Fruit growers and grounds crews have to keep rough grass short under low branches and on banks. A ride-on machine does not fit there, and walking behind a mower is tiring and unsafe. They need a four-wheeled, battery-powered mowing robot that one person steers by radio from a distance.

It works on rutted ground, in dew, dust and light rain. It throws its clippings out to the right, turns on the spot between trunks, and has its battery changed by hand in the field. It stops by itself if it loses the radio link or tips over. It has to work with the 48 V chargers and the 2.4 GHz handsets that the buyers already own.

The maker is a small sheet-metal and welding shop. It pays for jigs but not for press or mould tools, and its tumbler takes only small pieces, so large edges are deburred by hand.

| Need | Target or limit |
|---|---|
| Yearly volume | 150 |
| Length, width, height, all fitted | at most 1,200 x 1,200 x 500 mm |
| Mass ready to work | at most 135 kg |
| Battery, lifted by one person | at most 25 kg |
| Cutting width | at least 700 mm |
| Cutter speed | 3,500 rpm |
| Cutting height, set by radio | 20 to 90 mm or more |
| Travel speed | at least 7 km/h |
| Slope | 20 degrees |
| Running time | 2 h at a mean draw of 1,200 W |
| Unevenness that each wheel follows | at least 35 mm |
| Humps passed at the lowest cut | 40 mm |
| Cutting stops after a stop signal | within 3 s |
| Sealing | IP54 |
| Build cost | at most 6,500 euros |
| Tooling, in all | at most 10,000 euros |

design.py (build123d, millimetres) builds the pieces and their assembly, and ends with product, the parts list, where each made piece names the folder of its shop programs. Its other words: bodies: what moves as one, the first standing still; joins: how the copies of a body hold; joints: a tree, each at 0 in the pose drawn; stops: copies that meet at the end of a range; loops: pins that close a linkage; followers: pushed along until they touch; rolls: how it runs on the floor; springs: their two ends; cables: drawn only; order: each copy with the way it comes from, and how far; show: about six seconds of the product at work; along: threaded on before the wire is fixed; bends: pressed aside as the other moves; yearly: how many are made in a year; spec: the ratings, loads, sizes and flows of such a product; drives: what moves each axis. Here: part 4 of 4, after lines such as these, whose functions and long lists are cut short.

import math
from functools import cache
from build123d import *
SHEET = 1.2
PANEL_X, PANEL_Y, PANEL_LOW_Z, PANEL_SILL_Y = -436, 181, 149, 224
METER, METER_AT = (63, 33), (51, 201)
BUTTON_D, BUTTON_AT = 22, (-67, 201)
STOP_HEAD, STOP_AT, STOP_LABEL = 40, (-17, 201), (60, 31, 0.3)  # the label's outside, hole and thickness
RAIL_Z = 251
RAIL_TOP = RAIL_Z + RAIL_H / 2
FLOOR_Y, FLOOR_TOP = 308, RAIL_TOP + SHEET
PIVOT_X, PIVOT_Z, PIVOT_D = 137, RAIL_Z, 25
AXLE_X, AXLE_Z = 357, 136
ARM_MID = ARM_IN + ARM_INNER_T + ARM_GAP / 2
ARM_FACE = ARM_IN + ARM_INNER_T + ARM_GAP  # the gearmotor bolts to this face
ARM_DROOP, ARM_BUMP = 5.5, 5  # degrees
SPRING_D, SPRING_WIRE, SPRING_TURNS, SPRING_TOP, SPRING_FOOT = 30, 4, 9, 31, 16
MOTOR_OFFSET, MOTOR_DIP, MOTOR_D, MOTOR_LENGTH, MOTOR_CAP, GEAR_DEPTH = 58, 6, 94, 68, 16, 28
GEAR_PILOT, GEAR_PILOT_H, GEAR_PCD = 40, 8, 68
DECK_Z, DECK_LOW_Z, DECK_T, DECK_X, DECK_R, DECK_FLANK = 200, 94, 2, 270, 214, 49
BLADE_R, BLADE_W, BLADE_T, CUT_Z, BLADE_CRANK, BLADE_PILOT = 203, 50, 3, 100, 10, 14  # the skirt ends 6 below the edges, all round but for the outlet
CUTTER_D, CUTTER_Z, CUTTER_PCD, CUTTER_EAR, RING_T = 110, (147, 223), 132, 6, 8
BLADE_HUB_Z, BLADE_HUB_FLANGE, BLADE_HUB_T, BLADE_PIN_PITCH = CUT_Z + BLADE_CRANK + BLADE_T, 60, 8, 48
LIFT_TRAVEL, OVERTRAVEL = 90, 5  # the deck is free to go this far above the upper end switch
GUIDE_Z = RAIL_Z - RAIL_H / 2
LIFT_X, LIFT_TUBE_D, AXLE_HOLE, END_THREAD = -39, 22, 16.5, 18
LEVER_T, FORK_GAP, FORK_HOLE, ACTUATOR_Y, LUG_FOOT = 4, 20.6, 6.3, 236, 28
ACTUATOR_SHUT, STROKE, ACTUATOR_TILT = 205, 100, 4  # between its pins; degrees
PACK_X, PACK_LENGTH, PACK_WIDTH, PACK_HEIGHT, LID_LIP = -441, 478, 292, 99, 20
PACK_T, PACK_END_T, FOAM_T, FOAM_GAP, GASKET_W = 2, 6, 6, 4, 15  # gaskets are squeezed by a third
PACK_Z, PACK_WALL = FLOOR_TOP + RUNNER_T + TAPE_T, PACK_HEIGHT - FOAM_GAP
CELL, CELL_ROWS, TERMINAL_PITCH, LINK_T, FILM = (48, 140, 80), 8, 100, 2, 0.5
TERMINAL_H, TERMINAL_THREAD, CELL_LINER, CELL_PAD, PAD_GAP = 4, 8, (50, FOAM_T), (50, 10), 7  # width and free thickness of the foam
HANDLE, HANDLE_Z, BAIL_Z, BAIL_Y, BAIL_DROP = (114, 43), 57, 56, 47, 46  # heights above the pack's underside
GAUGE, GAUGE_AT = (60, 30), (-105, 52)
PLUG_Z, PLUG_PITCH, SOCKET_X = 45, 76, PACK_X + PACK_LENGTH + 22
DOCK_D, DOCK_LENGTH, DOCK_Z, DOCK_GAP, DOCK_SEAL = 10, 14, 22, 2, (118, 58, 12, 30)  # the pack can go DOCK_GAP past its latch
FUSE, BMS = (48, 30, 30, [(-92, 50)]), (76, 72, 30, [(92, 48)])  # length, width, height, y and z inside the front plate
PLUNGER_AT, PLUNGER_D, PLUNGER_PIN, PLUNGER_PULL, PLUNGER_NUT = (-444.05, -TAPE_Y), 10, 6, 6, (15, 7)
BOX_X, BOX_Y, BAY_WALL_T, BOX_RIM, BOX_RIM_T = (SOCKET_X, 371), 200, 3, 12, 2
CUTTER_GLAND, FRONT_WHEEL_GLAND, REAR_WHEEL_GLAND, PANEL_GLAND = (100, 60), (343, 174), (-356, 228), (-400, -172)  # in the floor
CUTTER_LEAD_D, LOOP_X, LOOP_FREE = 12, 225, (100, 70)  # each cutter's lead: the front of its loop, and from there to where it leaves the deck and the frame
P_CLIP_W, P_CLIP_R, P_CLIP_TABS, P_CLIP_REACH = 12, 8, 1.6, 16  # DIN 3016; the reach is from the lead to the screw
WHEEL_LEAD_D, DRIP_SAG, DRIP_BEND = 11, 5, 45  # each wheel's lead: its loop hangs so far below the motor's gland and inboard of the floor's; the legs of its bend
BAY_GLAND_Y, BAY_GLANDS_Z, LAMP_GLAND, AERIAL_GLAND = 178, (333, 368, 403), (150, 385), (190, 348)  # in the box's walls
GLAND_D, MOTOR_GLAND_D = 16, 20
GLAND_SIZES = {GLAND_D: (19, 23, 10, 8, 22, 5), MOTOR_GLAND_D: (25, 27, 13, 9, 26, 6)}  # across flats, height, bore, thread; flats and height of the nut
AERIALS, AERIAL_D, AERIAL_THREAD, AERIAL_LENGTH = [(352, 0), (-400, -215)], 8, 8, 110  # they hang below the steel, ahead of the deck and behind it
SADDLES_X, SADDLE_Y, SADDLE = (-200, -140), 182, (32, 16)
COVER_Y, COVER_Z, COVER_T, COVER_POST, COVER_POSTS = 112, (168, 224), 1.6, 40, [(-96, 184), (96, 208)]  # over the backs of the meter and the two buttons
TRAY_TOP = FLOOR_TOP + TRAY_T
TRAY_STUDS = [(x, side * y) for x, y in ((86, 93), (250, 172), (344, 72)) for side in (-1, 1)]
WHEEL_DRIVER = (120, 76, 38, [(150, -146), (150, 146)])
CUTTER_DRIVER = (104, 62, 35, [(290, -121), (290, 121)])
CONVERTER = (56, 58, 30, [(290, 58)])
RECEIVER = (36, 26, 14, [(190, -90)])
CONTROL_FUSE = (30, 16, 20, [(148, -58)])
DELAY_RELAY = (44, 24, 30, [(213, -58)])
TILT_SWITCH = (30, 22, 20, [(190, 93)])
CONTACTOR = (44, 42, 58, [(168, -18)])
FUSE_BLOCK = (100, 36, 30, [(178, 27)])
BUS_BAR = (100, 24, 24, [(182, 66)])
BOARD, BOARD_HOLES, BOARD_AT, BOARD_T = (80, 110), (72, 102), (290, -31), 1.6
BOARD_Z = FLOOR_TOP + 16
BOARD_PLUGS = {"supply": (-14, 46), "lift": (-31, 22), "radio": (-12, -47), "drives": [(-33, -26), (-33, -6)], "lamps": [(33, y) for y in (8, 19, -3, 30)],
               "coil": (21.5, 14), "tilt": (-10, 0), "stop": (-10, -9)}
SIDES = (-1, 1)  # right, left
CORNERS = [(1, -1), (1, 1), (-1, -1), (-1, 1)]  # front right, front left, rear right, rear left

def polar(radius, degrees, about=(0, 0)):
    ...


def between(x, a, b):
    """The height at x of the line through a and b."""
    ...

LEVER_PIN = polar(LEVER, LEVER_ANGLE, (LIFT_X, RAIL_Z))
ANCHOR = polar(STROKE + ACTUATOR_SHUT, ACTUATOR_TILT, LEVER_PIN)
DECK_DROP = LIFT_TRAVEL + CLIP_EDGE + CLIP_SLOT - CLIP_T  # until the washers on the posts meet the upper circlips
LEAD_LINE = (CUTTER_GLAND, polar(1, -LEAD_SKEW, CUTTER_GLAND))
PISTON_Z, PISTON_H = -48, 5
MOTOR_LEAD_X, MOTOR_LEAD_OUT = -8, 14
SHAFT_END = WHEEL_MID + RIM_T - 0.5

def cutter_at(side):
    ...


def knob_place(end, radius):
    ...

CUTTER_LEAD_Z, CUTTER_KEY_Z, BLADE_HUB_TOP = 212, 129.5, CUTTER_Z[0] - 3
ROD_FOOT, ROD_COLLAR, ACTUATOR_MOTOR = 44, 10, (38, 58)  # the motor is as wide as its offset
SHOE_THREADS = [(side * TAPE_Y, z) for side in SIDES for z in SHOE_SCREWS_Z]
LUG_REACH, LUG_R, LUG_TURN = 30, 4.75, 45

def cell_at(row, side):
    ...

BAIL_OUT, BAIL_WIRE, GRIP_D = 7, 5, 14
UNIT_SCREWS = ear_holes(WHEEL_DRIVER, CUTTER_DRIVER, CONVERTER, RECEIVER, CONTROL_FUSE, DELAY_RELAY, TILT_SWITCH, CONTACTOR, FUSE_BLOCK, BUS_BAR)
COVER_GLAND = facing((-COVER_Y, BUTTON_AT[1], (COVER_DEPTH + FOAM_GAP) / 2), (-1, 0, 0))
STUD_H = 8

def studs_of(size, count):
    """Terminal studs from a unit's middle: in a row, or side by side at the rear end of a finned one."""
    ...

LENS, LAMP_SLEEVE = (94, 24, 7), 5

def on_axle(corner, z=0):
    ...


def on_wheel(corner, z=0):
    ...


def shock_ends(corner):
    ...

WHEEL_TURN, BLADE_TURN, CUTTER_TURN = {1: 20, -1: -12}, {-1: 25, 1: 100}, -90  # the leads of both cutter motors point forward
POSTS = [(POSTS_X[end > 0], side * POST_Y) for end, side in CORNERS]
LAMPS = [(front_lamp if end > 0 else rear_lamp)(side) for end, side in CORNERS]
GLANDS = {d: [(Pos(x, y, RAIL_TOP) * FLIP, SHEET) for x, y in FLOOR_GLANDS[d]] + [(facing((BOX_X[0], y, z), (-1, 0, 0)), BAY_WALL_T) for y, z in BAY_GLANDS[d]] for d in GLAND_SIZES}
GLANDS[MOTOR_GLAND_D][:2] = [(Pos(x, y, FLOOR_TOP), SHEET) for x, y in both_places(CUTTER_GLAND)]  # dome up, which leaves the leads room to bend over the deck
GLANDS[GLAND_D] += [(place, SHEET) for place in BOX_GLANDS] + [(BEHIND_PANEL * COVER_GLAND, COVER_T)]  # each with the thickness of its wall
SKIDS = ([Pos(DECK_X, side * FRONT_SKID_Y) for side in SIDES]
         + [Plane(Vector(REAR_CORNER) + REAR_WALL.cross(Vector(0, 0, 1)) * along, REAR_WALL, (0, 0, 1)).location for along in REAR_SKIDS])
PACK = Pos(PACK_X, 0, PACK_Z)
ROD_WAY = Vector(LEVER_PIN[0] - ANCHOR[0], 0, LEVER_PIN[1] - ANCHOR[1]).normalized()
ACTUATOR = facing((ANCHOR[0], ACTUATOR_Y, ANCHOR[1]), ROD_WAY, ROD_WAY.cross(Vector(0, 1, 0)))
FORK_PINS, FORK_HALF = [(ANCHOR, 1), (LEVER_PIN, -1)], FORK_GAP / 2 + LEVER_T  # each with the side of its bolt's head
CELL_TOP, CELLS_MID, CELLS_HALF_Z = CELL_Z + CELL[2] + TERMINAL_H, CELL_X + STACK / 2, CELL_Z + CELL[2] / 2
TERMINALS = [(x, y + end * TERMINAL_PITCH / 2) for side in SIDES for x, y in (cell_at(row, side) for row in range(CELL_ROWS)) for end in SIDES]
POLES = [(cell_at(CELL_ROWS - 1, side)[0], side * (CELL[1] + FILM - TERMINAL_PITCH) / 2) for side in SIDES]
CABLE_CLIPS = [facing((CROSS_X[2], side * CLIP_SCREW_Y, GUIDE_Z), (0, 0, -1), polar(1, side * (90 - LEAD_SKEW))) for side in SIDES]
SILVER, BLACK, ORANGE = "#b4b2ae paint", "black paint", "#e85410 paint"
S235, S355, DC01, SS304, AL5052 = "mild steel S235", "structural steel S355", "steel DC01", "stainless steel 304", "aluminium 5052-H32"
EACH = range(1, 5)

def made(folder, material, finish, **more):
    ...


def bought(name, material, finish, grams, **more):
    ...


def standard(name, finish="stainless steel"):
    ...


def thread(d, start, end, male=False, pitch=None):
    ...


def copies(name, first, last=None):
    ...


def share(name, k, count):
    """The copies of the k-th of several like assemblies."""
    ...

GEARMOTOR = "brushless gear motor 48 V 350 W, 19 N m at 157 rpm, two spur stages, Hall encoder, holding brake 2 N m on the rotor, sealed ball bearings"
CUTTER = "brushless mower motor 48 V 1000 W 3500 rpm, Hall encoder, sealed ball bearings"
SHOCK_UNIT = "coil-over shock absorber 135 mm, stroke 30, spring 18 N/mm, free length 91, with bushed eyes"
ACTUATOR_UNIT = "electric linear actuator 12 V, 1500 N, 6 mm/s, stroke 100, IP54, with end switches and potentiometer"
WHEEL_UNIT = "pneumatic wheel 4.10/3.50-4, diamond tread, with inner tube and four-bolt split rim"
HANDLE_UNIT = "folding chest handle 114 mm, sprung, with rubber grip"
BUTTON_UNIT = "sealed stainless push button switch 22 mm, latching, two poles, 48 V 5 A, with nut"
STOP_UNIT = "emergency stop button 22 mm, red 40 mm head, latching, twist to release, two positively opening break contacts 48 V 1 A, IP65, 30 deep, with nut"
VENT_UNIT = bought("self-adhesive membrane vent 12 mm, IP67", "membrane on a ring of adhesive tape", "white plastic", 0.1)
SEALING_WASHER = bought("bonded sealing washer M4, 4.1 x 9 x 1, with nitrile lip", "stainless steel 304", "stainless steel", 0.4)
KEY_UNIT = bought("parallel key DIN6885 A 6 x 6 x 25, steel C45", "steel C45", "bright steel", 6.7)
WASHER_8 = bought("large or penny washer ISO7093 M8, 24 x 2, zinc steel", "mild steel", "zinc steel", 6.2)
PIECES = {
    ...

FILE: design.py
    "Hatch seal": bought("self-adhesive EPDM foam seal 10 x 20", "foam", "black rubber", 35),
    "Roof seal": bought("self-adhesive EPDM foam seal 10 x 20", "foam", "black rubber", 46),
    "Hatch": made("hatch", DC01, SILVER),
    "Hatch screw, nylon patch": standard("ISO4762 M6x12"),
    "Rear panel": made("rear_panel", DC01, SILVER),
    "Panel screw, thread lock": standard("ISO4762 M5x12"),
    "Battery meter": bought("potted snap-in battery meter 48 V, IP67, lit LCD, 63 x 33", "ABS", "grey plastic", 22),
    "Power button": bought(BUTTON_UNIT, "stainless steel 304", "stainless steel", 34, threads=[thread(BUTTON_D, (0, 0, 0), (0, 0, -16), True, 1)]),
    "Button nut": bought(BUTTON_UNIT, "nickel brass", "nickel", 5, threads=[thread(BUTTON_D, (0, 0, 0), (0, 0, 3), False, 1)]),
    "Stop label": bought("self-adhesive yellow label for an emergency stop button, 60 x 31", "PET", "yellow plastic", 0.9),
    "Stop button": bought(STOP_UNIT, "pa6, glass-filled", "red plastic", 45, threads=[thread(BUTTON_D, (0, 0, 0), (0, 0, -16), True, 1)]),
    "Stop button nut": bought(STOP_UNIT, "nickel brass", "nickel", 5, threads=[thread(BUTTON_D, (0, 0, 0), (0, 0, 3), False, 1)]),
    "Cover stud": bought("weld stud M4 x 8, ISO 13918 PT, steel 4.8, copper plated", S235, "copper plated steel", 0.7, threads=[thread(4, (0, 0, 2), (0, 0, 8), True)]),
    "Cover post": bought("hexagon standoff M4 x 40, female-female, 7 across flats, brass", "brass", "brass", 12.8,
                         threads=[thread(4, (0, 0, 0), (0, 0, 10)), thread(4, (0, 0, COVER_POST), (0, 0, COVER_POST - 10))]),
    "Cover gasket": bought("self-adhesive EPDM foam seal 12 x 6", "foam", "black rubber", 5),
    "Switch cover": made("switch_cover", "PA12", BLACK),
    "Cover washer": SEALING_WASHER,
    "Cover screw, thread lock": standard("ISO7045 M4x8"),

    "Arm outer plate": made("arm_outer_plate", S355, BLACK),
    "Arm inner plate": made("arm_inner_plate", S235, BLACK),
    "Arm back A": made("arm_back_a", S235, BLACK),
    "Arm back B": made("arm_back_b", S235, BLACK),
    "Arm belly": made("arm_belly", S235, BLACK),
    "Arm boss": made("arm_boss", S235, BLACK),
    "Pivot bush": bought("flanged plain bush 25 x 28 x 16.5, flange 35, plastic", "filled pa6 with solid lubricant", "dark grey plastic", 3.7),
    "Pivot cap": made("pivot_cap", S235, BLACK),
    "Cap screw, thread lock": standard("ISO4762 M5x12"),
    "Shock body": bought(SHOCK_UNIT, "aluminium and steel", "chrome", 130),
    "Shock rod": bought(SHOCK_UNIT, "steel", "chrome", 70),
    "Shock spring": bought(SHOCK_UNIT, "spring steel", BLACK, 73),
    "Shock washer": bought("large or penny washer ISO7093 M6, 18 x 1.6, zinc steel", "mild steel", "zinc steel", 2.8),
    "Shock screw, thread lock": standard("ISO4762 M6x12"),
    "Shock bush": made("shock_bush", "stainless steel 303", "stainless steel"),
    "Shock bolt": standard("ISO7380 M8x60"),
    "Shock nut": standard("ISO7040 M8"),

    "Wheel gearmotor": bought(GEARMOTOR, "aluminium", "aluminium", 2700, threads=[thread(6, (*polar(GEAR_PCD / 2, 45 + 90 * k), 0), (*polar(GEAR_PCD / 2, 45 + 90 * k), -14)) for k in range(4)]),
    "Gearmotor screw, thread lock": standard("ISO4762 M6x20"),
    "Gearmotor shaft": bought(GEARMOTOR, "alloy steel", "bright steel", 260, threads=[thread(8, (0, 0, SHAFT_END), (0, 0, SHAFT_END - 22))]),
    "Wheel key": KEY_UNIT,
    "Wheel hub": made("wheel_hub", S355, BLACK),
    "Hub cap": made("hub_cap", S235, BLACK),
    "Hub screw, thread lock": standard("ISO10642 M8x20", "black zinc flake"),
    "Inner rim": bought(WHEEL_UNIT, "steel", ORANGE, 290),
    "Outer rim": bought(WHEEL_UNIT, "steel", ORANGE, 290),
    "Tyre": bought(WHEEL_UNIT, "rubber", "black rubber", 1040),
    "Valve": bought(WHEEL_UNIT, "brass", "brass", 7),
    "Rim screw, thread lock": standard("ISO4762 M8x12"),

    "Deck top": made("deck_top", S235, BLACK),
    "Left skirt": made("skirt_left", S235, BLACK),
    "Right skirt": made("skirt_right", S235, BLACK),
    "Motor ring": made("motor_ring", S235, BLACK),
    "Right rib": made("right_rib", S235, BLACK),
    "Left rib": made("left_rib", S235, BLACK),
    "Bridge rib": made("bridge_rib", S235, BLACK),
    "Post pad": made("post_pad", S235, BLACK),
    "Skid": made("skid", S235, BLACK),
    "Stop bar": made("stop_bar", S235, BLACK),
    "Hanger": made("hanger", S355, BLACK),
    "Knob nut": made("knob_nut", S235, BLACK),
    "Chute flange": made("chute_flange", S235, BLACK),
    "Chute": made("chute", S235, BLACK),
    "Star knob, nylon patch": bought("star knob 32, M6x12 stud, DIN 6336", "pa6, glass-filled", "black plastic", 15, threads=[thread(6, (0, 0, 0), (0, 0, -12), True)]),
    "Cutter motor": bought(CUTTER, "aluminium", BLACK, 2400),
    "Cutter screw, thread lock": standard("ISO4762 M6x16"),
    "Cutter shaft": bought(CUTTER, "alloy steel", "bright steel", 400, threads=[thread(10, (0, 0, BLADE_HUB_Z - BLADE_T + 0.5), (0, 0, BLADE_HUB_Z + 22.5))]),
    "Cutter key": KEY_UNIT,
    "Blade hub": made("blade_hub", "steel C45", "zinc steel"),
    "Drive pin": bought("grooved pin 6 x 12, round head, steel, ISO 8746", "mild steel", "zinc steel", 4.1),
    "Blade": made("blade", "steel C45", BLACK),
    "Blade washer": bought("large or penny washer ISO7093 M10, 30 x 2.5, zinc steel", "mild steel", "zinc steel", 12),
    "Blade bolt, thread lock": standard("ISO4017 M10x25", "zinc steel"),

    "Guide post": made("guide_post", "hardened shaft steel", "chrome"),
    "Post foot": made("post_foot", S235, "black zinc flake"),
    "Post washer": WASHER_8,
    "Post screw, thread lock": standard("ISO4762 M8x30"),
    "Stop washer": WASHER_8,
    "Stop screw, thread lock": standard("ISO7380 M8x16"),
    "Guide bush": bought("linear ball bush 16 x 28 x 37, standard, 774 N", "bearing steel", "bright steel", 69),  # LM16UU, with a wiper at each end
    "Guide circlip": bought("bore circlip DIN 472 28 x 1.2, groove 29.4 x 1.3", "spring steel", "blackened steel", 1.8),
    "Lift axle": made("lift_axle", SS304, "stainless steel"),
    "Axle washer": {**WASHER_8, "finish": "black zinc flake"},
    "Axle screw, thread lock": standard("ISO7380 M8x16"),
    "Lift tube": made("lift_tube", S355, BLACK),
    "Lift bush": bought("flanged plain bush 16 x 18 x 17, flange 24, plastic", "filled pa6 with solid lubricant", "dark grey plastic", 1.6),
    "Lift crank": made("lift_crank", S235, BLACK),
    "Crank pin": bought("shoulder screw 10 x 16, M8, ISO 7379, 12.9", "alloy steel", "blackened steel", 24, threads=[thread(8, (0, 0, 0), (0, 0, -13), True)]),
    "Jam nut": standard("ISO4035 M8", "zinc steel"),
    "Lift lever": made("lift_lever", S235, BLACK),

    "Lift actuator": bought(ACTUATOR_UNIT, "aluminium and zinc", "aluminium", 723),
    "Actuator rod": bought(ACTUATOR_UNIT, "stainless steel", "chrome", 277),
    "Actuator bolt": standard("ISO4762 M6x40"),
    "Actuator nut": standard("ISO7040 M6"),

    "Pack case": made("pack_case", AL5052, BLACK),
    "Pack rear plate": made("pack_rear_plate", AL5052, BLACK),
    "Pack front plate": made("pack_front_plate", AL5052, BLACK),
    "Pack vent": VENT_UNIT,
    "Pack shoe": made("pack_shoe", "PA12", "dark grey plastic"),
    "Shoe screw, thread lock": standard("ISO4762 M4x12"),
    "Pack lid": made("pack_lid", DC01, BLACK),
    "Lid gasket": bought("self-adhesive EPDM foam seal 15 x 6", "foam", "black rubber", 17),
    "Lid screw, thread lock": standard("ISO7045 M4x8", "black zinc flake"),
    "Cell clamp": made("cell_clamp", AL5052, BLACK),
    "Floor sheet": made("floor_sheet", "PET", "white plastic"),
    "Column sheet": made("column_sheet", "PET", "white plastic"),
    "Cell separator": made("cell_separator", "PET", "white plastic"),
    "Lid sheet": made("lid_sheet", "PET", "white plastic"),
    "Cell": bought("LiFePO4 prismatic cell 3.2 V 50 Ah, 3 C (5 C for 30 s), 48 x 140 x 80, M5 terminals", "aluminium", "blue plastic", 1040,
                   threads=[thread(5, *[(0, end * TERMINAL_PITCH / 2, CELL[2] + TERMINAL_H - depth) for depth in (0, TERMINAL_THREAD)]) for end in SIDES]),
    "Cell liner": bought("self-adhesive EPDM foam strip 50 x 6", "foam", "black rubber", 15),
    "Cell pad": bought("self-adhesive EPDM foam strip 50 x 10", "foam", "black rubber", 17),
    "Cable lug": bought("crimp cable lug 25 mm2, M5, tinned copper", "copper", "tin", 10),
    "Terminal screw, thread lock": standard("ISO7380 M5x8"),
    "Cell link": made("cell_link", "copper", "tin"),
    "Bridge link": made("bridge_link", "copper", "tin"),
    "Battery management unit": bought("16S LiFePO4 protection and management module 150 A (300 A for 10 s), with thermistor and balancing", "aluminium", "red paint", 280),
    "Main fuse": bought("bolt-down fuse 175 A 80 V in holder", "PBT-GF30 V0", "black plastic", 70),
    "Pack unit screw, thread lock": standard("ISO4762 M4x8"),
    "Pack plug": bought("drawer connector plug 200 A (350 A for 10 s) 60 V, two poles, keyed, finger-safe, with sealed flange", "PBT-GF30 V0", "black plastic", 70),
    "Plug screw, thread lock": standard("ISO7045 M4x10"),
    "Pack gauge": bought("charge gauge 48 V, LCD, 60 x 30, sealed front", "ABS", "dark grey plastic", 20),
    "Handle plate": bought(HANDLE_UNIT, "stainless steel 304", "chrome", 75),
    "Handle bail": bought(HANDLE_UNIT, "stainless steel 304", "chrome", 42),
    "Handle grip": bought(HANDLE_UNIT, "rubber", "black rubber", 12),
    "Handle screw, thread lock": standard("ISO7045 M4x8"),

    "Tray stud": bought("weld stud M5 x 12, ISO 13918 PT, steel 4.8, copper plated", S235, "copper plated steel", 1.6, threads=[thread(5, (0, 0, 2), (0, 0, 12), True)]),
    "Electronics tray": made("tray", AL5052, "aluminium"),
    "Tray nut": bought("serrated flange nut M5, class 8, zinc plated, DIN 6923", "steel, class 8", "zinc steel", 2.1, threads=[thread(5, (0, 0, 0), (0, 0, 5))]),
    "Wheel driver": bought("dual brushless motor driver 48 V, 2 x 25 A peak, CAN, with brake outputs", "aluminium", "aluminium", 380),
    "Cutter driver": bought("brushless motor driver 48 V, 60 A peak, CAN, with electric braking when its enable line drops", "aluminium", "aluminium", 280),
    "Converter": bought("DC-DC converter 48 V to 12 V 10 A, fused", "aluminium", "aluminium", 150),
    "Radio receiver": bought("2.4 GHz radio receiver 5 V with failsafe and two aerial sockets", "ABS", "black plastic", 12),
    "Control fuse": bought("blade fuse 5 A 80 V in holder", "PBT-GF30 V0", "black plastic", 12),
    "Delay relay": bought("off-delay relay 48 V 10 A, 4 s, with terminal block", "PBT-GF30 V0", "black plastic", 45),
    "Tilt switch": bought("tilt switch, opens at 35 degrees any way, damped, sealed", "ABS", "black plastic", 20),
    "Fuse block": bought("four-way fuse block 250 A 80 V, with four fuses of 60 A", "PBT-GF30 V0", "black plastic", 190),
    "Contactor": bought("DC contactor 250 A, coil 12 V 0.3 A, with precharge resistor", "PBT-GF30 V0", "black plastic", 330),
    "Bus bar": bought("insulated bus bar 250 A, six studs", "copper and nylon", "copper", 150),
    "Unit screw, nylon patch": standard("ISO4762 M4x8"),
    "Board standoff": standard("STANDOFF M3x16", "zinc steel"),
    "Controller board": made("controller_board", "FR4", "green plastic"),
    "Board screw, nylon patch": standard("ISO4762 M3x6"),
}

CORNER_NAMES = ["front right", "front left", "rear right", "rear left"]
ARM_BACKS = ["Arm back A-1", "Arm back B-1", "Arm back B-2", "Arm back A-2"]
CUTTER_NAMES = ["right cutter", "left cutter"]
Y, UP, DOWN, AHEAD, ASTERN = [0, 1, 0], [0, 0, 1], [0, 0, -1], [1, 0, 0], [-1, 0, 0]

bodies = {"frame": ["Left side rail-1"]}
joins, joints, stops, loops, springs, drives, order = [], [], [], [], [], [], []


def join(kind, first, *others):
    joins.extend([first, other, kind] for other in others)


def put(names, way=None, travel=60, **more):
    return {"put": [names] if isinstance(names, str) else names, **({"from": list(way), "travel": travel} if way is not None else {}), **more}


def group(name, steps, way, travel):
    return [{"group": name, "steps": steps}, put("@" + name, way, travel)]


def outward(place):
    return list(Plane(place).z_dir)


# The frame is MIG welded in a jig, then coated
RAILS = ["Right side rail-1", "Left side rail-1"]
MEMBERS = ["Rear member-1", "Cross member-1", "Actuator member-1", "Cross member-2"]
order += [put(RAILS[1]), put(RAILS[0], UP)]
for k, (end, side) in enumerate(CORNERS, 1):
    join("weld", RAILS[side > 0], f"Pivot stub-{k}", f"Shock stud-{k}", f"Shock tower-{k}", f"Guide tube-{k}")
    join("weld", f"Shock tower-{k}", f"Shock stud-{k}")
    order += [put(f"Pivot stub-{k}", (0, side, 0))]
for member in MEMBERS:
    join("weld", member, *RAILS, "Floor-1")
RUNNERS, TRAY_STUD_COPIES = ["Right runner-1", "Left runner-1"], copies("Tray stud", 1, len(TRAY_STUDS))
for k in (1, 2):
    join("weld", f"Actuator lug-{k}", MEMBERS[2], "Floor-1")
    join("weld", f"Top guide-{k}", "Bay frame-1", "Bay wall-1")
    join("glue", f"Top guide-{k}", f"Guide tape-{k + 2}")
join("weld", "Floor-1", *RAILS, *RUNNERS, "Bay frame-1", *TRAY_STUD_COPIES)
for wall in ("Bay wall-1", "Box wall-1"):  # the box's seams are TIG welded tight all round
    join("weld", wall, "Floor-1", "Box rim-1")
join("weld", "Bay wall-1", "Box wall-1", *copies("Dock pin", 1, 2))
join("glue", "Bay wall-1", "Box vent-1", "Dock seal-1")
join("glue", "Floor-1", *copies("Cable saddle", 1, 4))
RIVET_NUTS = [(RAILS[0], copies("Rivet nut", 1, 5), (0, -1, 0)), (RAILS[1], copies("Rivet nut", 6, 10), Y), (MEMBERS[0], copies("Rivet nut", 11, 12), ASTERN),
              (MEMBERS[2], copies("Rivet nut", 13, 14), DOWN)]
for tube, nuts, _ in RIVET_NUTS:
    join("crimp", tube, *nuts)  # pulled up with a setting tool
for k, runner in enumerate(RUNNERS, 1):
    join("weld", runner, f"Plunger nut-{k}")
    join("glue", runner, f"Slide tape-{k}", f"Guide tape-{k}")


def fit_gland(d, k):
    (place, wall), (body, lock_nut) = GLANDS[d][k - 1], ("Cable gland", "Gland nut") if d == GLAND_D else ("Motor gland", "Motor gland nut")
    way = Vector(outward(place))
    from_above = [[40, 0, 0], [0, -place.position.Y / 4, 0], [0, 0, 120]]  # under the box's rim
    return [put(f"{body}-{k}", way, 15), put(f"{lock_nut}-{k}", path=from_above) if wall == BAY_WALL_T else put(f"{lock_nut}-{k}", -way, 12)]


order += [put(MEMBERS, UP), put(copies("Actuator lug", 1, 2), UP), put(copies("Guide tube", 1, 4), UP, 80), put(copies("Shock stud", 1, 4), UP), put(copies("Shock tower", 1, 4), UP),
          put("Floor-1", UP), put(TRAY_STUD_COPIES, UP, 20), put("Bay wall-1", UP), put(copies("Dock pin", 1, 2), ASTERN, 20), put("Box wall-1", UP), put("Box rim-1", UP, 20),
          put(RUNNERS, UP), put(copies("Plunger nut", 1, 2), DOWN, 20), put("Bay frame-1", UP, 140), put(copies("Top guide", 1, 2), UP),
          *[put(nuts, way, 15) for _, nuts, way in RIVET_NUTS], put(copies("Slide tape", 1, 2), UP, 40), put(copies("Cable saddle", 1, 4), UP, 20), put("Box vent-1", ASTERN, 10),
          put("Guide tape-1", Y, 20), put("Guide tape-2", (0, -1, 0), 20), put(copies("Guide tape", 3, 4), DOWN, 20),
          *[step for k in range(1, len(GLANDS[MOTOR_GLAND_D]) + 1) for step in fit_gland(MOTOR_GLAND_D, k)],
          *[step for k in range(1, len(GLANDS[GLAND_D])) for step in fit_gland(GLAND_D, k)], put(copies("Aerial", 1, 2), DOWN, 15), put(copies("Aerial nut", 1, 2), UP, 15),
          put("Bay socket-1", ASTERN, 30), put(copies("Socket washer", 1, 2), ASTERN, 30), put(copies("Socket screw", 1, 2), ASTERN, 30), put(copies("Socket nut", 1, 2), AHEAD, 15),
          put("Dock seal-1", ASTERN, 40), put(copies("Cable clip", 1, 2), DOWN, 20), put(copies("Clip screw, thread lock", 1, 2), DOWN, 20)]

# The lift: the actuator turns the tube, and the deck, guided on four posts, hangs on its cranks by its own weight
bodies["lift tube"] = ["Lift tube-1", *copies("Lift bush", 1, 2), *copies("Lift crank", 1, 2), *copies("Crank pin", 1, 2), *copies("Jam nut", 1, 2), *copies("Lift lever", 1, 2),
                       "Actuator bolt-2", "Actuator nut-2"]
bodies["actuator"], bodies["actuator rod"] = ["Lift actuator-1"], ["Actuator rod-1"]
join("weld", "Lift tube-1", *copies("Lift crank", 1, 2), *copies("Lift lever", 1, 2))
join("press", "Lift tube-1", *copies("Lift bush", 1, 2))
for k in EACH:
    join("snap", f"Guide tube-{k}", *share("Guide circlip", k, 2))
joints += [{"name": "lift tube", "type": "hinge", "on": "frame", "moves": "lift tube", "at": [LIFT_X, 0, RAIL_Z], "axis": Y},
           {"name": "actuator swing", "type": "hinge", "on": "frame", "moves": "actuator", "at": [ANCHOR[0], ACTUATOR_Y, ANCHOR[1]], "axis": Y},
           {"name": "lift", "type": "slide", "on": "actuator", "moves": "actuator rod", "at": [LEVER_PIN[0], ACTUATOR_Y, LEVER_PIN[1]], "axis": list(ROD_WAY), "range": [-STROKE, 0]},
           {"name": "deck", "type": "slide", "on": "frame", "moves": "deck", "at": [*POSTS[0], RAIL_Z], "axis": UP, "range": [-DECK_DROP, OVERTRAVEL]}]
loops += [{"between": ["actuator rod", "lift tube"], "at": [LEVER_PIN[0], ACTUATOR_Y, LEVER_PIN[1]], "axis": Y}]
stops += [{"joint": "deck", "at": OVERTRAVEL, "between": ["Stop bar-1", "Lift tube-1"]}, {"joint": "deck", "at": -DECK_DROP, "between": ["Stop washer-1", "Guide circlip-2"]}]
followers = [{"joint": "deck", "between": ["Hanger-1", "Crank pin-1"], "toward": -1}]
stops += [{"joint": "lift", "at": at, "between": ["Actuator rod-1", "Lift actuator-1"]} for at in (0, -STROKE)]  # its own end switches stop it, just before anything meets
drives += [{"joint": "lift", "by": ["Lift actuator-1", "Actuator rod-1"], "rated": 1500, "peak": 1500, "speed": 6, "brake": True}]
order += [put([f"Guide circlip-{2 * k - 1}" for k in EACH], DOWN, 15), put([f"Guide bush-{2 * k - 1}" for k in EACH], UP, 90),
          put([f"Guide bush-{2 * k}" for k in EACH], UP, 50), put([f"Guide circlip-{2 * k}" for k in EACH], UP, 15),
          *group("lift tube", [put("Lift tube-1"), put("Lift lever-1", Y, 100), put("Lift lever-2", Y, 80), put("Lift crank-2", Y), put("Lift crank-1", (0, -1, 0)),
                               put("Lift bush-1", (0, -1, 0), 30), put("Lift bush-2", Y, 30)], DOWN, 110),
          put("Lift axle-1", Y, 700)]
for k, side in enumerate(SIDES, 1):
    order += [put(f"Axle washer-{k}", (0, side, 0), 20), put(f"Axle screw, thread lock-{k}", (0, side, 0), 30)]
order += [put(["Lift actuator-1", "Actuator rod-1"], UP)]
for k, (_, head) in enumerate(FORK_PINS, 1):
    order += [put(f"Actuator bolt-{k}", (0, head, 0), 45), put(f"Actuator nut-{k}", path=[[0, -12 * head, 0], [0, 0, 130]])]

# The deck is built on the bench and offered up from below
SKIRTS, RIBS, BRIDGE = ["Right skirt-1", "Left skirt-1"], ["Right rib-1", "Left rib-1"], copies("Bridge rib", 1, 2)
bodies["deck"] = ["Deck top-1", *SKIRTS, *RIBS, *BRIDGE, "Chute flange-1", "Chute-1", *copies("Cutter screw, thread lock", 1, 8),
                  *[c for name in ("Motor ring", "Stop bar", "Hanger", "Knob nut", "Star knob, nylon patch", "Cutter motor") for c in copies(name, 1, 2)],
                  *[c for name in ("Skid", "Post pad", "Post foot", "Guide post", "Post washer", "Post screw, thread lock", "Stop washer", "Stop screw, thread lock") for c in copies(name, 1, 4)]]
join("weld", "Deck top-1", *SKIRTS, *RIBS, *BRIDGE, *copies("Motor ring", 1, 2), *copies("Stop bar", 1, 2), *copies("Post pad", 1, 4))
join("weld", *SKIRTS, *copies("Knob nut", 1, 2))
for k, (wall, side_rib) in enumerate(zip(SKIRTS, RIBS), 1):
    join("weld", wall, side_rib, f"Skid-{k}", f"Skid-{k + 2}")
    join("weld", side_rib, *BRIDGE, f"Post pad-{k}", f"Post pad-{k + 2}")
    join("weld", f"Motor ring-{k}", *BRIDGE)
    join("weld", f"Stop bar-{k}", f"Hanger-{k}")
join("weld", "Chute flange-1", "Chute-1")
for k, (side, name) in enumerate(zip(SIDES, CUTTER_NAMES), 1):
    bodies[name] = [f"{piece}-{k}" for piece in ("Cutter shaft", "Cutter key", "Blade hub", "Blade", "Blade washer", "Blade bolt, thread lock")] + share("Drive pin", k, 2)
    join("press", f"Blade hub-{k}", *share("Drive pin", k, 2))
    joints.append({"name": name, "type": "hinge", "on": "deck", "moves": name, "at": [*cutter_at(side), CUTTER_Z[0]], "axis": DOWN})
    drives.append({"joint": name, "by": [f"Cutter motor-{k}", f"Cutter shaft-{k}"], "rated": 2.7, "peak": 7, "speed": 3500 * 6})
KNOB_WAYS = [outward(knob_place(end, DECK_R)) for end in SIDES]
order += group("deck", [
    put("Deck top-1"), put(copies("Motor ring", 1, 2), DOWN, 30), put("Left skirt-1", DOWN), put("Right skirt-1", DOWN), put(copies("Stop bar", 1, 2), UP), put(copies("Hanger", 1, 2), UP),
    put(RIBS, DOWN, 110), put(BRIDGE, DOWN, 110), put(copies("Post pad", 1, 4), DOWN, 110), *[put(f"Skid-{k}", Plane(place).x_dir, 30) for k, place in enumerate(SKIDS, 1)],
    *[put(f"Knob nut-{k}", [-v for v in way], 20) for k, way in enumerate(KNOB_WAYS, 1)],
    put(copies("Post foot", 1, 4), UP), put(copies("Guide post", 1, 4), UP), put(copies("Post washer", 1, 4), DOWN, 30), put(copies("Post screw, thread lock", 1, 4), DOWN, 40),
    *[put([f"Cutter motor-{k}", f"Cutter shaft-{k}"], UP, 110) for k in (1, 2)], put(copies("Cutter screw, thread lock", 1, 8), UP, 30),
    *[step for k, side in enumerate(SIDES, 1) for step in (
        put(f"Cutter key-{k}", (*polar(1, BLADE_TURN[side]), 0), 20),
        *group(f"blade hub {k}", [put(f"Blade hub-{k}"), put(share("Drive pin", k, 2), UP, 45)], DOWN, 70))],
    put(copies("Blade", 1, 2), DOWN), put(copies("Blade washer", 1, 2), DOWN, 30), put(copies("Blade bolt, thread lock", 1, 2), DOWN, 40)], DOWN, 200)
order += [put(copies("Stop washer", 1, 4), UP, 20), put(copies("Stop screw, thread lock", 1, 4), UP, 30), put("Crank pin-1", (0, -1, 0), 35), put("Crank pin-2", Y, 35),
          put("Jam nut-1", Y, 8), put("Jam nut-2", (0, -1, 0), 8)]

# Four like corners. The four rim screws also hold the halves of the rim together: the air is let out before they are undone
for k, (corner, name) in enumerate(zip(CORNERS, CORNER_NAMES), 1):
    end, side = corner
    out, inward = (0, side, 0), (0, -side, 0)
    arm, wheel, shock, rod = (f"{name} {part}" for part in ("arm", "wheel", "shock", "shock rod"))
    outer, inner, boss_copy, straps = f"Arm outer plate-{k}", f"Arm inner plate-{k}", f"Arm boss-{k}", [ARM_BACKS[k - 1], f"Arm belly-{k}"]
    top, foot = shock_ends(corner)
    along = (top - foot).normalized()
    bodies[arm] = [outer, inner, boss_copy, *straps, *share("Pivot bush", k, 2), f"Wheel gearmotor-{k}", *share("Gearmotor screw, thread lock", k, 4), *share("Shock bush", k, 2), f"Shock bolt-{k}", f"Shock nut-{k}"]
    bodies[wheel] = [f"{piece}-{k}" for piece in ("Gearmotor shaft", "Wheel key", "Wheel hub", "Hub cap", "Hub screw, thread lock", "Inner rim", "Outer rim", "Tyre", "Valve")] + share("Rim screw, thread lock", k, 4)
    bodies[shock], bodies[rod] = [f"Shock body-{k}", f"Shock spring-{k}"], [f"Shock rod-{k}"]
    for plate in (outer, inner):
        join("weld", plate, boss_copy, *straps)
    join("press", boss_copy, *share("Pivot bush", k, 2))
    joints += [{"name": arm, "type": "hinge", "on": "frame", "moves": arm, "at": [end * PIVOT_X, side * ARM_MID, PIVOT_Z], "axis": [0, -end, 0], "range": [-ARM_DROOP, ARM_BUMP]},
               {"name": wheel, "type": "hinge", "on": arm, "moves": wheel, "at": [end * AXLE_X, side * ARM_FACE, AXLE_Z], "axis": Y},
               {"name": shock, "type": "hinge", "on": "frame", "moves": shock, "at": list(top), "axis": Y},
               {"name": rod, "type": "slide", "on": shock, "moves": rod, "at": list(top + along * PISTON_Z), "axis": list(along)}]
    loops.append({"between": [rod, arm], "at": list(foot), "axis": Y})
    stops += [{"joint": arm, "at": at, "between": [f"Shock rod-{k}", f"Shock body-{k}"]} for at in (-ARM_DROOP, ARM_BUMP)]
    springs.append({"copy": f"Shock spring-{k}", "from": [shock, list(top - along * SPRING_TOP)], "to": [rod, list(foot + along * SPRING_FOOT)]})
    drives.append({"joint": wheel, "by": [f"Wheel gearmotor-{k}", f"Gearmotor shaft-{k}"], "rated": 19, "peak": 50, "speed": 940, "brake": True})  # the brake is inside the gearmotor
    order += group(arm, [
        put(outer), put(boss_copy, inward), put(straps, inward), put(inner, inward), put(f"Pivot bush-{2 * k - 1}", inward, 30), put(f"Pivot bush-{2 * k}", out, 30),
        put([f"Wheel gearmotor-{k}", f"Gearmotor shaft-{k}"], inward, 120), put(share("Gearmotor screw, thread lock", k, 4), out, 30),
        *group(shock, [put([f"Shock body-{k}", f"Shock rod-{k}", f"Shock spring-{k}"]), put(f"Shock bush-{2 * k - 1}", inward, 30), put(f"Shock bush-{2 * k}", out, 30)], along, 120),
        put(f"Shock bolt-{k}", out, 70), put(f"Shock nut-{k}", inward, 20)], out, 200)
    order += [put(f"Pivot cap-{k}", out, 20), put(share("Cap screw, thread lock", k, 2), out, 30), put(f"Shock washer-{k}", out, 20), put(f"Shock screw, thread lock-{k}", out, 30),
              put(f"Wheel key-{k}", Plane(on_wheel(corner)).x_dir, 20), put(f"Wheel hub-{k}", out, 70), put(f"Hub cap-{k}", out, 20), put(f"Hub screw, thread lock-{k}", out, 30),
              put([f"Inner rim-{k}", f"Tyre-{k}", f"Outer rim-{k}", f"Valve-{k}"], out, 100), put(share("Rim screw, thread lock", k, 4), out, 50)]
order += [*group("chute", [put("Chute flange-1"), put("Chute-1", (0, -1, 0))], (0, -1, 0), 60), *[put(f"Star knob, nylon patch-{k}", way, 20) for k, way in enumerate(KNOB_WAYS, 1)]]

# The electrics go in on their tray
UNIT_COPIES = [*copies("Wheel driver", 1, 2), *copies("Cutter driver", 1, 2), "Converter-1", "Radio receiver-1", "Control fuse-1", "Delay relay-1", "Tilt switch-1",
               "Contactor-1", "Fuse block-1", "Bus bar-1"]
join("press", "Electronics tray-1", *copies("Board standoff", 1, 4))
order += group("tray", [put("Electronics tray-1"), put(copies("Board standoff", 1, 4), DOWN, 30), put(UNIT_COPIES, UP), put(copies("Unit screw, nylon patch", 1, len(UNIT_SCREWS)), UP, 70),
                        put("Controller board-1", UP), put(copies("Board screw, nylon patch", 1, 4), UP, 30)], UP, 160)
order += [put(copies("Tray nut", 1, len(TRAY_STUDS)), UP)]

# The shell is TIG welded, ground flush and painted, then lowered over the frame
# Roof, fenders and hatch are also welded to themselves, which closes their corners and reliefs; joins name only seams between two pieces
FENDERS = ["Front right fender-1", "Front left fender-1", "Rear right fender-1", "Rear left fender-1"]
TAIL_CORNERS = ["Right tail corner-1", "Left tail corner-1"]
join("weld", "Roof-1", "Nose-1", *TAIL_CORNERS, *FENDERS)
join("weld", "Nose-1", "Chin-1")
for k in (1, 2):
    join("weld", f"Tail sill-{k}", TAIL_CORNERS[k - 1], "Roof-1")
    join("snap", FENDERS[k + 1], f"Fender grommet-{k}")
join("press", "Roof-1", *copies("Hatch standoff", 1, 6))
join("snap", "Roof-1", "Side plug-1")
join("glue", "Hatch-1", "Hatch seal-1", "Roof seal-1")
join("snap", "Rear panel-1", "Battery meter-1")  # its bezel also lies in sealant
join("weld", "Rear panel-1", *copies("Cover stud", 1, 2))
join("glue", "Rear panel-1", "Cover gasket-1", "Stop label-1")
for k in EACH:  # each lamp comes sealed, as one unit
    join("glue", f"Lamp base-{k}", f"Lamp reflector-{k}", f"Lamp lens-{k}")
order += group("shell", [
    put("Roof-1"), put("Nose-1", AHEAD), put("Chin-1", (0.8, 0, -0.6)), put(TAIL_CORNERS, ASTERN), put(copies("Tail sill", 1, 2), (-0.8, 0, -0.6)),
    put(FENDERS[::2], (0, -1, 0)), put(FENDERS[1::2], Y), put(copies("Hatch standoff", 1, 6), DOWN, 30), put(copies("Fender grommet", 1, 2), UP, 20), put("Side plug-1", (0, -1, 0), 20),
    *[step for k, place in enumerate(LAMPS, 1) for step in (put([f"Lamp base-{k}", f"Lamp reflector-{k}", f"Lamp lens-{k}"], outward(place), 30), put(share("Lamp screw", k, 2), outward(place), 20))]], UP, 300)
order += [put(copies("Shell screw, thread lock", 1, 5), (0, -1, 0), 16), put(copies("Shell screw, thread lock", 6, 10), Y, 16),
          *group("rear panel", [put("Rear panel-1"), put(copies("Cover stud", 1, 2), AHEAD, 20), put("Stop label-1", ASTERN, 20),
                                put(["Battery meter-1", "Power button-1", "Stop button-1"], ASTERN, 50), put(["Button nut-1", "Stop button nut-1"], AHEAD, 50),
                                put(["Cover gasket-1", *copies("Cover post", 1, 2)], AHEAD, 50), *group("switch cover", [put("Switch cover-1"), *fit_gland(GLAND_D, len(GLANDS[GLAND_D]))], AHEAD, 50),
                                put(copies("Cover washer", 1, 2), AHEAD, 20), put(copies("Cover screw, thread lock", 1, 2), AHEAD, 20)], ASTERN, 120),
          put(copies("Panel screw, thread lock", 1, 2), ASTERN, 20), put(["Plunger body-1", "Plunger pin-1"], DOWN, 30),
          *group("hatch", [put("Hatch-1"), put(["Hatch seal-1", "Roof seal-1"], DOWN, 30)], UP, 40), put(copies("Hatch screw, nylon patch", 1, 6), UP, 30)]

# The pack slides in from the rear: its shoes press the plunger's pin down and find the dock pins, and the pin rises behind it
CELLS, LINKS = copies("Cell", 1, 2 * CELL_ROWS), copies("Cell link", 1, 2 * CELL_ROWS - 2)
END_PLATES, SEPARATORS = ["Pack rear plate-1", "Pack front plate-1"], copies("Cell separator", 1, 2 * CELL_ROWS - 2)
bodies["pack"] = ["Pack case-1", *END_PLATES, "Pack lid-1", "Lid gasket-1", *CELLS, *LINKS, "Bridge link-1", "Battery management unit-1", "Main fuse-1",
                  "Floor sheet-1", "Column sheet-1", "Lid sheet-1", *SEPARATORS, *copies("Shoe screw, thread lock", 1, len(SHOE_THREADS)),
                  *[c for name in ("Pack shoe", "Cell clamp", "Cell liner", "Cell pad", "Cable lug", "Plug screw, thread lock") for c in copies(name, 1, 2)], *copies("Terminal screw, thread lock", 1, len(TERMINALS)),
                  *copies("Lid screw, thread lock", 1, 4), *copies("Pack unit screw, thread lock", 1, 4), "Pack plug-1", "Pack vent-1", "Pack gauge-1", "Handle plate-1", *copies("Handle screw, thread lock", 1, 5)]
bodies["handle"], bodies["pack pin"] = ["Handle bail-1", "Handle grip-1"], ["Plunger pin-1"]
join("weld", "Pack case-1", *copies("Cell clamp", 1, 2), *END_PLATES)  # TIG, the plates from inside and tight all round
join("glue", "Pack case-1", *copies("Cell liner", 1, 2), "Floor sheet-1")
join("glue", "Floor sheet-1", *CELLS)  # with elastic polyurethane adhesive, which holds the cells down: nothing presses on the lid
join("glue", "Column sheet-1", *CELLS[:CELL_ROWS])
for k in (1, 2):
    join("glue", f"Cell clamp-{k}", f"Cell pad-{k}")
for separator_copy, cell_copy in zip(SEPARATORS, CELLS[:CELL_ROWS - 1] + CELLS[CELL_ROWS:]):
    join("glue", cell_copy, separator_copy)
join("glue", "Pack lid-1", "Lid sheet-1", "Lid gasket-1")
join("glue", END_PLATES[0], "Pack gauge-1")  # bedded in sealant
join("glue", END_PLATES[1], "Pack vent-1")
joints += [{"name": "pack pin", "type": "slide", "on": "frame", "moves": "pack pin", "at": [*PLUNGER_AT, FLOOR_TOP], "axis": DOWN, "range": [0, PLUNGER_PULL], "holds_by": ["Plunger body-1", "Plunger pin-1"]},
           {"name": "pack", "type": "slide", "on": "frame", "moves": "pack", "at": [PACK_X, 0, PACK_Z], "axis": ASTERN, "range": [-DOCK_GAP, PACK_LENGTH + 60], "comes_out": True,
            "after": {"pack pin": PLUNGER_PULL}, "holds_by": ["Plunger pin-1", END_PLATES[0]]},
           {"name": "handle", "type": "hinge", "on": "pack", "moves": "handle", "at": [PACK_X - BAIL_OUT, 0, PACK_Z + BAIL_Z], "axis": Y, "range": [0, 90],
            "holds_by": "hand"}]  # the springs of the handle and of the plunger are inside those units and are not drawn
stops += [{"joint": "pack pin", "at": at, "between": ["Plunger pin-1", "Plunger body-1"]} for at in (0, PLUNGER_PULL)]
stops += [{"joint": "pack", "at": -DOCK_GAP, "between": ["Pack shoe-1", "Dock pin-1"]},
          {"joint": "handle", "at": 0, "between": ["Handle grip-1", END_PLATES[0]]}, {"joint": "handle", "at": 90, "between": ["Handle bail-1", "Handle plate-1"]}]
order += [{"group": "pack", "steps": [
    put("Pack case-1"), put(copies("Cell clamp", 1, 2), UP, 110), put(END_PLATES[0], ASTERN, 20), put(END_PLATES[1], AHEAD, 20),
    put(["Battery management unit-1", "Main fuse-1"], UP, 90), put(copies("Pack unit screw, thread lock", 1, 4), ASTERN, 20), put("Pack vent-1", AHEAD, 10),
    put(copies("Pack shoe", 1, 2), AHEAD, 20), put(copies("Shoe screw, thread lock", 1, len(SHOE_THREADS)), AHEAD, 30),
    put("Floor sheet-1", UP, 110), put([*copies("Cell liner", 1, 2), *copies("Cell pad", 1, 2)], UP, 110), *[put(name, UP, 110) for name in CELLS[:CELL_ROWS]],
    put(SEPARATORS[:CELL_ROWS - 1], UP, 110), put("Column sheet-1", UP, 110), *[put(name, UP, 110) for name in CELLS[CELL_ROWS:]], put(SEPARATORS[CELL_ROWS - 1:], UP, 110),
    put([*LINKS, "Bridge link-1", *copies("Cable lug", 1, 2)], UP, 30), put(copies("Terminal screw, thread lock", 1, len(TERMINALS)), UP, 30),
    put("Pack plug-1", AHEAD, 30), put(copies("Plug screw, thread lock", 1, 2), AHEAD, 20), put("Pack gauge-1", ASTERN, 30),
    put(["Handle plate-1", "Handle bail-1", "Handle grip-1"], ASTERN, 30), put(copies("Handle screw, thread lock", 1, 5), ASTERN, 30),
    *group("pack lid", [put("Pack lid-1"), put(["Lid sheet-1", "Lid gasket-1"], DOWN, 40)], UP, 40),
    put(copies("Lid screw, thread lock", 1, 2), ASTERN, 20), put(copies("Lid screw, thread lock", 3, 4), AHEAD, 20)]},
    put("@pack", ASTERN, PACK_LENGTH + 140, aside={"Plunger pin-1": [0, 0, -PLUNGER_PULL]})]


def cable(d, colour, *legs):
    """Each leg is a body and the corners of the cable's way on it, which are rounded; between two legs it hangs free."""
    through = []
    for body, *corners in legs:
        corners = [Vector(p) for p in corners]
        runs = [b - a for a, b in zip(corners, corners[1:])]
        points = [(corners[0], runs[0])]
        for k, (before, after) in enumerate(zip(runs, runs[1:])):
            lead = min(4 * d * math.tan(math.radians(before.get_angle(after)) / 2), before.length * (0.49 if k else 0.98), after.length * (0.49 if k < len(runs) - 2 else 0.98))
            points += [(corners[k + 1] - before.normalized() * lead, before), (corners[k + 1] + after.normalized() * lead, after)]
        through += [[body, [round(v, 2) for v in p], [round(v, 3) for v in way.normalized()]] for p, way in points + [(corners[-1], runs[-1])]]
    return {"d": d, "finish": f"{colour} rubber", "through": through}


def terminal(size, count, k, place=0):
    (x, y), (dx, dy) = size[3][place], studs_of(size, count)[k]
    return (x + dx, y + dy, TRAY_TOP + size[2])


def port(size, end, dy=0, place=0):
    """On top of a unit: near its front (1) or rear end, or in its middle."""
    x, y = size[3][place]
    return (x + end * (size[0] / 2 - 12), y + dy, TRAY_TOP + size[2] - STUD_H * (size not in (RECEIVER, TILT_SWITCH)))


def on_board(at):
    return (BOARD_AT[0] + at[0], BOARD_AT[1] + at[1], BOARD_Z + BOARD_T)


def at_height(point, z):
    return (point[0], point[1], z)


def ahead_of(point, distance):
    return (point[0] + distance, *point[1:])


def down_to(point, z):
    return [at_height(point, z), point]


def arch(a, b, z):
    return ("frame", a, at_height(a, z), *down_to(b, z))


def in_pack(*points):
    return ("pack", *[(PACK * Pos(p)).position for p in points])


# Supply rails
#   48 V, 87 A at full power with the losses, 223 A for seconds with every driver at its peak: 16 cells (150 A, 250 A for 30 s), a 175 A fuse, the management unit (150 A, 300 A for 10 s),
#     drawer connector (200 A, 350 A for 10 s), contactor, fuse block and negative bus bar (250 A each); 25 mm2.
#   48 V branches from the fuse block, each on 60 A and 10 mm2: two wheel drivers (18 A, 50 A peak) and two cutter drivers (24 A, 60 A peak).
#   48 V control, through a 5 A fuse ahead of the contactor: the delay relay, the meter and the converter (3 A); 1.5 mm2.
#   12 V from the converter to the controller board, which fuses it at 7 A: lift relays 3 A, lamps 2 A, the contactor's coil 0.3 A, and 5 V and 3.3 V for the receiver and the logic.
# Loads and inputs
#   Each wheel motor with its Hall encoder and brake: a channel of that side's wheel driver; one highly flexible cable, 3 x 2.5 + 7 x 0.25 mm2.
#   Each cutter motor with its Hall encoder: that side's cutter driver; one highly flexible cable, 3 x 4 + 5 x 0.25 mm2.
#   Lift actuator with its potentiometer: the board's reversing relays and an analogue input; 2 x 1 + 3 x 0.25 mm2.
#   Lamps: the board's lamp switch; 2 x 0.5 mm2 each. Aerials: the receiver; coaxial.
#   Drivers: CAN and an enable line; 4 x 0.25 mm2. When that line drops they all brake into the pack, the blades within 2 s (540 J each, at 2.7 N m or more).
# Stopping
#   The enable line runs from the board through the second poles of the power button and the stop button and through the tilt switch, so any of them drops it without the microcontroller, as a lost radio link does through it.
#   The board reads the line back, opens the contactor 3 s after it has dropped, and raises it again only on a new start from the handset.
#   The first poles of the two buttons, in series, hold the delay relay, which takes the supply from the converter, and so from the contactor's coil, 4 s after either one opens; 5 x 0.75 mm2.
# Plugs on the board are alike only where a swap does no harm: the four lamps, the two drivers' leads, and the two buttons and the tilt switch, which lie in series.
# The leads of the motors, the lamps and the rear panel part at sealed plugs, which are not drawn
IN_SADDLE, UNDER_GLAND = FLOOR_TOP + SADDLE[1] / 2, RAIL_TOP - GLAND_SIZES[MOTOR_GLAND_D][1] - 4
LUG_Z = TRAY_TOP + CONTACTOR[2] + 45
PANEL_LEAD_RISE, PLUG_LEAD_SWING = 25, 12  # the rear panel's lead slants up between its glands, and the pack's main leads swing out before the plug


def to_bay_wall(side, offset, level, inside):
    """Through the saddles, up to a gland beside the pack, and so far into the box."""
    y, z = side * BAY_GLAND_Y, BAY_GLANDS_Z[level]
    run = [(x, side * (SADDLE_Y + offset), IN_SADDLE) for x in (SADDLES_X[0] - 40, SADDLES_X[1] + 90 - 22 * level)]
    return [*run, (5 - 12 * level, y, z), (BOX_X[0] + inside, y, z)]


def power_cables():
    live, switched = (terminal(CONTACTOR, 2, k) for k in (0, 1))
    for colour, side, end in zip(("red", "black"), SIDES, (live, terminal(BUS_BAR, 6, 0))):
        pole = (SOCKET_X + 10, side * 12, PACK_Z + PLUG_Z)
        yield cable(9, colour, ("frame", pole, ahead_of(pole, 30), at_height(ahead_of(pole, 30), LUG_Z), *down_to(end, LUG_Z)))
    yield cable(9, "red", arch(switched, terminal(FUSE_BLOCK, 5, 0), LUG_Z + 10))
    for k, (size, place) in enumerate([(WHEEL_DRIVER, 0), (WHEEL_DRIVER, 1), (CUTTER_DRIVER, 0), (CUTTER_DRIVER, 1)], 1):
        for pole, (colour, source) in enumerate((("red", terminal(FUSE_BLOCK, 5, k)), ("black", terminal(BUS_BAR, 6, k)))):
            yield cable(6, colour, arch(source, terminal(size, "pair", pole, place), 400 - 7 * k + 14 * pole))
    yield cable(3, "red", arch(live, terminal(CONTROL_FUSE, 2, 0), 352))
    yield cable(3, "red", arch(terminal(CONTROL_FUSE, 2, 1), terminal(DELAY_RELAY, 2, 0), 325))
    yield cable(3, "red", arch(terminal(DELAY_RELAY, 2, 1), terminal(CONVERTER, "pair", 0), 352))
    for start in (terminal(CONVERTER, "pair", 1), port(DELAY_RELAY, -1, 9)):
        yield cable(3, "black", arch(start, terminal(BUS_BAR, 6, 5), 345))
    yield cable(6, "black", arch(port(CONVERTER, 1), on_board(BOARD_PLUGS["supply"]), 335))
    yield cable(4, "black", arch(port(CONTACTOR, 1, 14), on_board(BOARD_PLUGS["coil"]), 348))

def motor_cables():
    for k, side in enumerate(SIDES):  # each cutter's lead flexes in a level loop between its motor and its clip, on 4 diameters or more; from the clip on it lies still
        gland, (motor_x, motor_y), low, z = (CUTTER_GLAND[0], side * CUTTER_GLAND[1]), cutter_at(side), GUIDE_Z - P_CLIP_R, 356
        lead = [(along, motor_y, CUTTER_LEAD_Z) for along in (motor_x + CUTTER_D / 2 + 10, LOOP_X - LOOP_FREE[0])]
        loop = [(LOOP_X, side * (between(LOOP_X, *LEAD_LINE) + out), low) for out in (LOOP_FREE[1], 0)]
        mouth, heel = ((CABLE_CLIPS[k] * Pos(P_CLIP_REACH, end * side * P_CLIP_W / 2, P_CLIP_R)).position for end in (1, -1))
        yield cable(CUTTER_LEAD_D, "black", ("deck", *lead), ("frame", *loop, mouth), ("frame", heel, (*gland, low), (*gland, z), *down_to(port(CUTTER_DRIVER, -1, 0, k), z)))
    for (end, side), name in zip(CORNERS, CORNER_NAMES):  # each wheel's lead is gripped by the motor's gland and the floor's, and hangs free between them in a drip loop, slack from droop to bump
        x, y = FRONT_WHEEL_GLAND if end > 0 else REAR_WHEEL_GLAND
        lead = [(on_axle((end, side), -GEAR_DEPTH - MOTOR_LEAD_OUT - out) * Pos(MOTOR_LEAD_X, 0)).position for out in (0, 6)]
        loop = [(lead[0].X, side * (y - DRIP_SAG + out), lead[0].Z - DRIP_SAG + up) for out, up in ((DRIP_BEND, 0), (0, 0), (0, DRIP_BEND))]
        way = [(x, side * y, 350)] if end > 0 else [(x, side * y, 322), (-280, side * 190, 322), *to_bay_wall(side, 0, 1, 70)]
        yield cable(WHEEL_LEAD_D, "black", (f"{name} arm", *lead), ("frame", *loop),
                    ("frame", (x, side * y, UNDER_GLAND), *way, *down_to(port(WHEEL_DRIVER, 1, end * side * 24, side > 0), way[-1][2])))
    lead, (y, z) = [(ACTUATOR * Pos(-ACTUATOR_MOTOR[0], 0, ROD_FOOT + ACTUATOR_MOTOR[1] + out)).position for out in (0, 5)], (BAY_GLAND_Y, BAY_GLANDS_Z[0])
    yield cable(6, "black", ("actuator", *lead), ("frame", (45, y + 37, z + 7), (-2, y + 37, z), (-2, y, z), (125, y, z), (215, 95, 358), *down_to(on_board(BOARD_PLUGS["lift"]), 358)))


def signal_cables():
    (x, z), lane, sockets = AERIAL_GLAND, -BOX_Y - 6, [(*place, RAIL_TOP + AERIAL_THREAD) for place in AERIALS]
    yield cable(3, "black", arch(port(RECEIVER, 1), on_board(BOARD_PLUGS["radio"]), 330))
    yield cable(5, "grey", arch(port(RECEIVER, -1, 6), sockets[0], 360))
    yield cable(5, "grey", ("frame", *down_to(port(RECEIVER, -1, -6), z)[::-1], (x, -BOX_Y + 30, z), (x, -250, z), (x - 50, -240, z - 10), (x - 110, lane, FLOOR_TOP + 3),
                            (sockets[1][0] + 70, lane, FLOOR_TOP + 3), (sockets[1][0] + 35, lane, 310), *down_to(sockets[1], 310)))
    yield cable(4, "grey", arch(port(DELAY_RELAY, 1, 9), on_board(BOARD_PLUGS["stop"]), 330))  # the two buttons' second poles, in series, from the relay's terminal block
    yield cable(4, "grey", arch(port(TILT_SWITCH, 1), on_board(BOARD_PLUGS["tilt"]), 330))
    for k, side in enumerate(SIDES):
        yield cable(4, "grey", arch(port(CUTTER_DRIVER, 1, -side * 16, k), on_board(BOARD_PLUGS["drives"][k]), 338))
        yield cable(4, "grey", arch(port(CUTTER_DRIVER, 1, side * 16, k), port(WHEEL_DRIVER, 1, 0, k), 332))
    for (end, side), lamp, socket in zip(CORNERS, LAMPS, BOARD_PLUGS["lamps"]):
        lead, (y, z) = [(lamp * Pos(0, 0, -depth)).position for depth in (LAMP_SLEEVE, 26)], LAMP_GLAND
        way = ([(BOX_X[1] + 50, side * y, z), (BOX_X[1] - 35, side * y, z)] if end > 0 else
               [(-410, side * 266, IN_SADDLE), (-310, side * 250, IN_SADDLE), *to_bay_wall(side, 9, 2, 120)])
        yield cable(5, "black", ("frame", *lead, *way, *down_to(on_board(socket), way[-1][2])))
    (y, z), x = BUTTON_AT, PANEL_X + SHEET + COVER_GLAND.position.Z
    yield cable(7, "black", ("frame", (x, y - 10, z), (x, -COVER_Y - 35, z), (*PANEL_GLAND, z + PANEL_LEAD_RISE), (*PANEL_GLAND, 305), (PANEL_GLAND[0] + 50, PANEL_GLAND[1], 305),
                             *to_bay_wall(-1, -9.5, 0, 66), (128, -70, 362), *down_to(port(DELAY_RELAY, 0), 362)))
    yield cable(7, "black", ("frame", (x, y + 10, z), (x, STOP_AT[0] - 10, z)))  # the same five cores, on to the stop button
    yield cable(3, "black", ("frame", (x, STOP_AT[0] + 10, z), (x, METER_AT[0], z), (PANEL_X + 12, *METER_AT)))


def pack_cables():
    z, at = CELL_TOP + LUG_R, PACK_LENGTH - PACK_END_T - BMS[2] + 3
    for colour, side, (length, _, _, [(y, stud_z)]), pole in zip(("red", "black"), SIDES, (FUSE, BMS), POLES):
        far, near = y + side * length / 4, y - side * length / 4
        lead = [(*polar(reach, side * LUG_TURN, pole), z) for reach in (LUG_REACH, (at - pole[0]) / math.cos(math.radians(LUG_TURN)))]
        yield cable(9, colour, in_pack(*lead, (at, far - side * 3, stud_z + 4)))
        yield cable(9, colour, in_pack((at, near - side * 5, stud_z), (at - PLUG_LEAD_SWING, side * 12, PLUG_Z), (PACK_LENGTH - 10, side * 12, PLUG_Z)))
    x, y = at + 15, BMS[3][0][0] - BMS[0] / 2
    yield cable(4, "white", in_pack((cell_at(0, 0)[0], 0, z), (x, 0, z), (x, 25, 70), (x, y, 70)))  # the balancing and thermistor leads as one bundle
    yield cable(3, "black", in_pack((9, GAUGE_AT[0] + GAUGE[0] / 2 - 2.2, GAUGE_AT[1]), (9, 5, GAUGE_AT[1]), (9, 5, z), (x - 5, 5, z), (x - 5, 30, 77), (x - 5, y, 77)))


WHEELS = [f"{name} wheel" for name in CORNER_NAMES]

product = {
    "name": "Four-wheel agricultural mowing robot",
    "yearly": 150,
    "pieces": PIECES, "bodies": bodies, "joins": joins, "joints": joints, "stops": stops, "loops": loops, "followers": followers, "springs": springs, "drives": drives,
    "bends": [["Dock seal-1", END_PLATES[1]]],
    "rolls": {"along": AHEAD, "wheels": [[name, f"Tyre-{k}"] for k, name in enumerate(WHEELS, 1)]},
    "cables": [*power_cables(), *motor_cables(), *signal_cables(), *pack_cables()],
    "order": order,
    "show": [{"move": {"lift": -0.8 * STROKE}, "seconds": 1.5},
             {"move": {"roll": 800, "right cutter": 2160, "left cutter": 2160}, "seconds": 3, "steady": True},
             {"move": {"lift": 0, "right cutter": 2520, "left cutter": 2520}, "seconds": 1.5}],
    "spec": {"grams": 110000, "volts": 48, "ip": 54, "use": "vehicle, outdoor", "rpm": 3500,
             "size": [1050, 937, 510],
             "watts": 1200, "run_hours": 2,  # the mean draw while mowing; 3,400 W are installed
             "work": [{"drive": "lift", "by": "motor", "out": "deck", "travel": LIFT_TRAVEL, "newtons": 200, "rated": 1500}]},
}
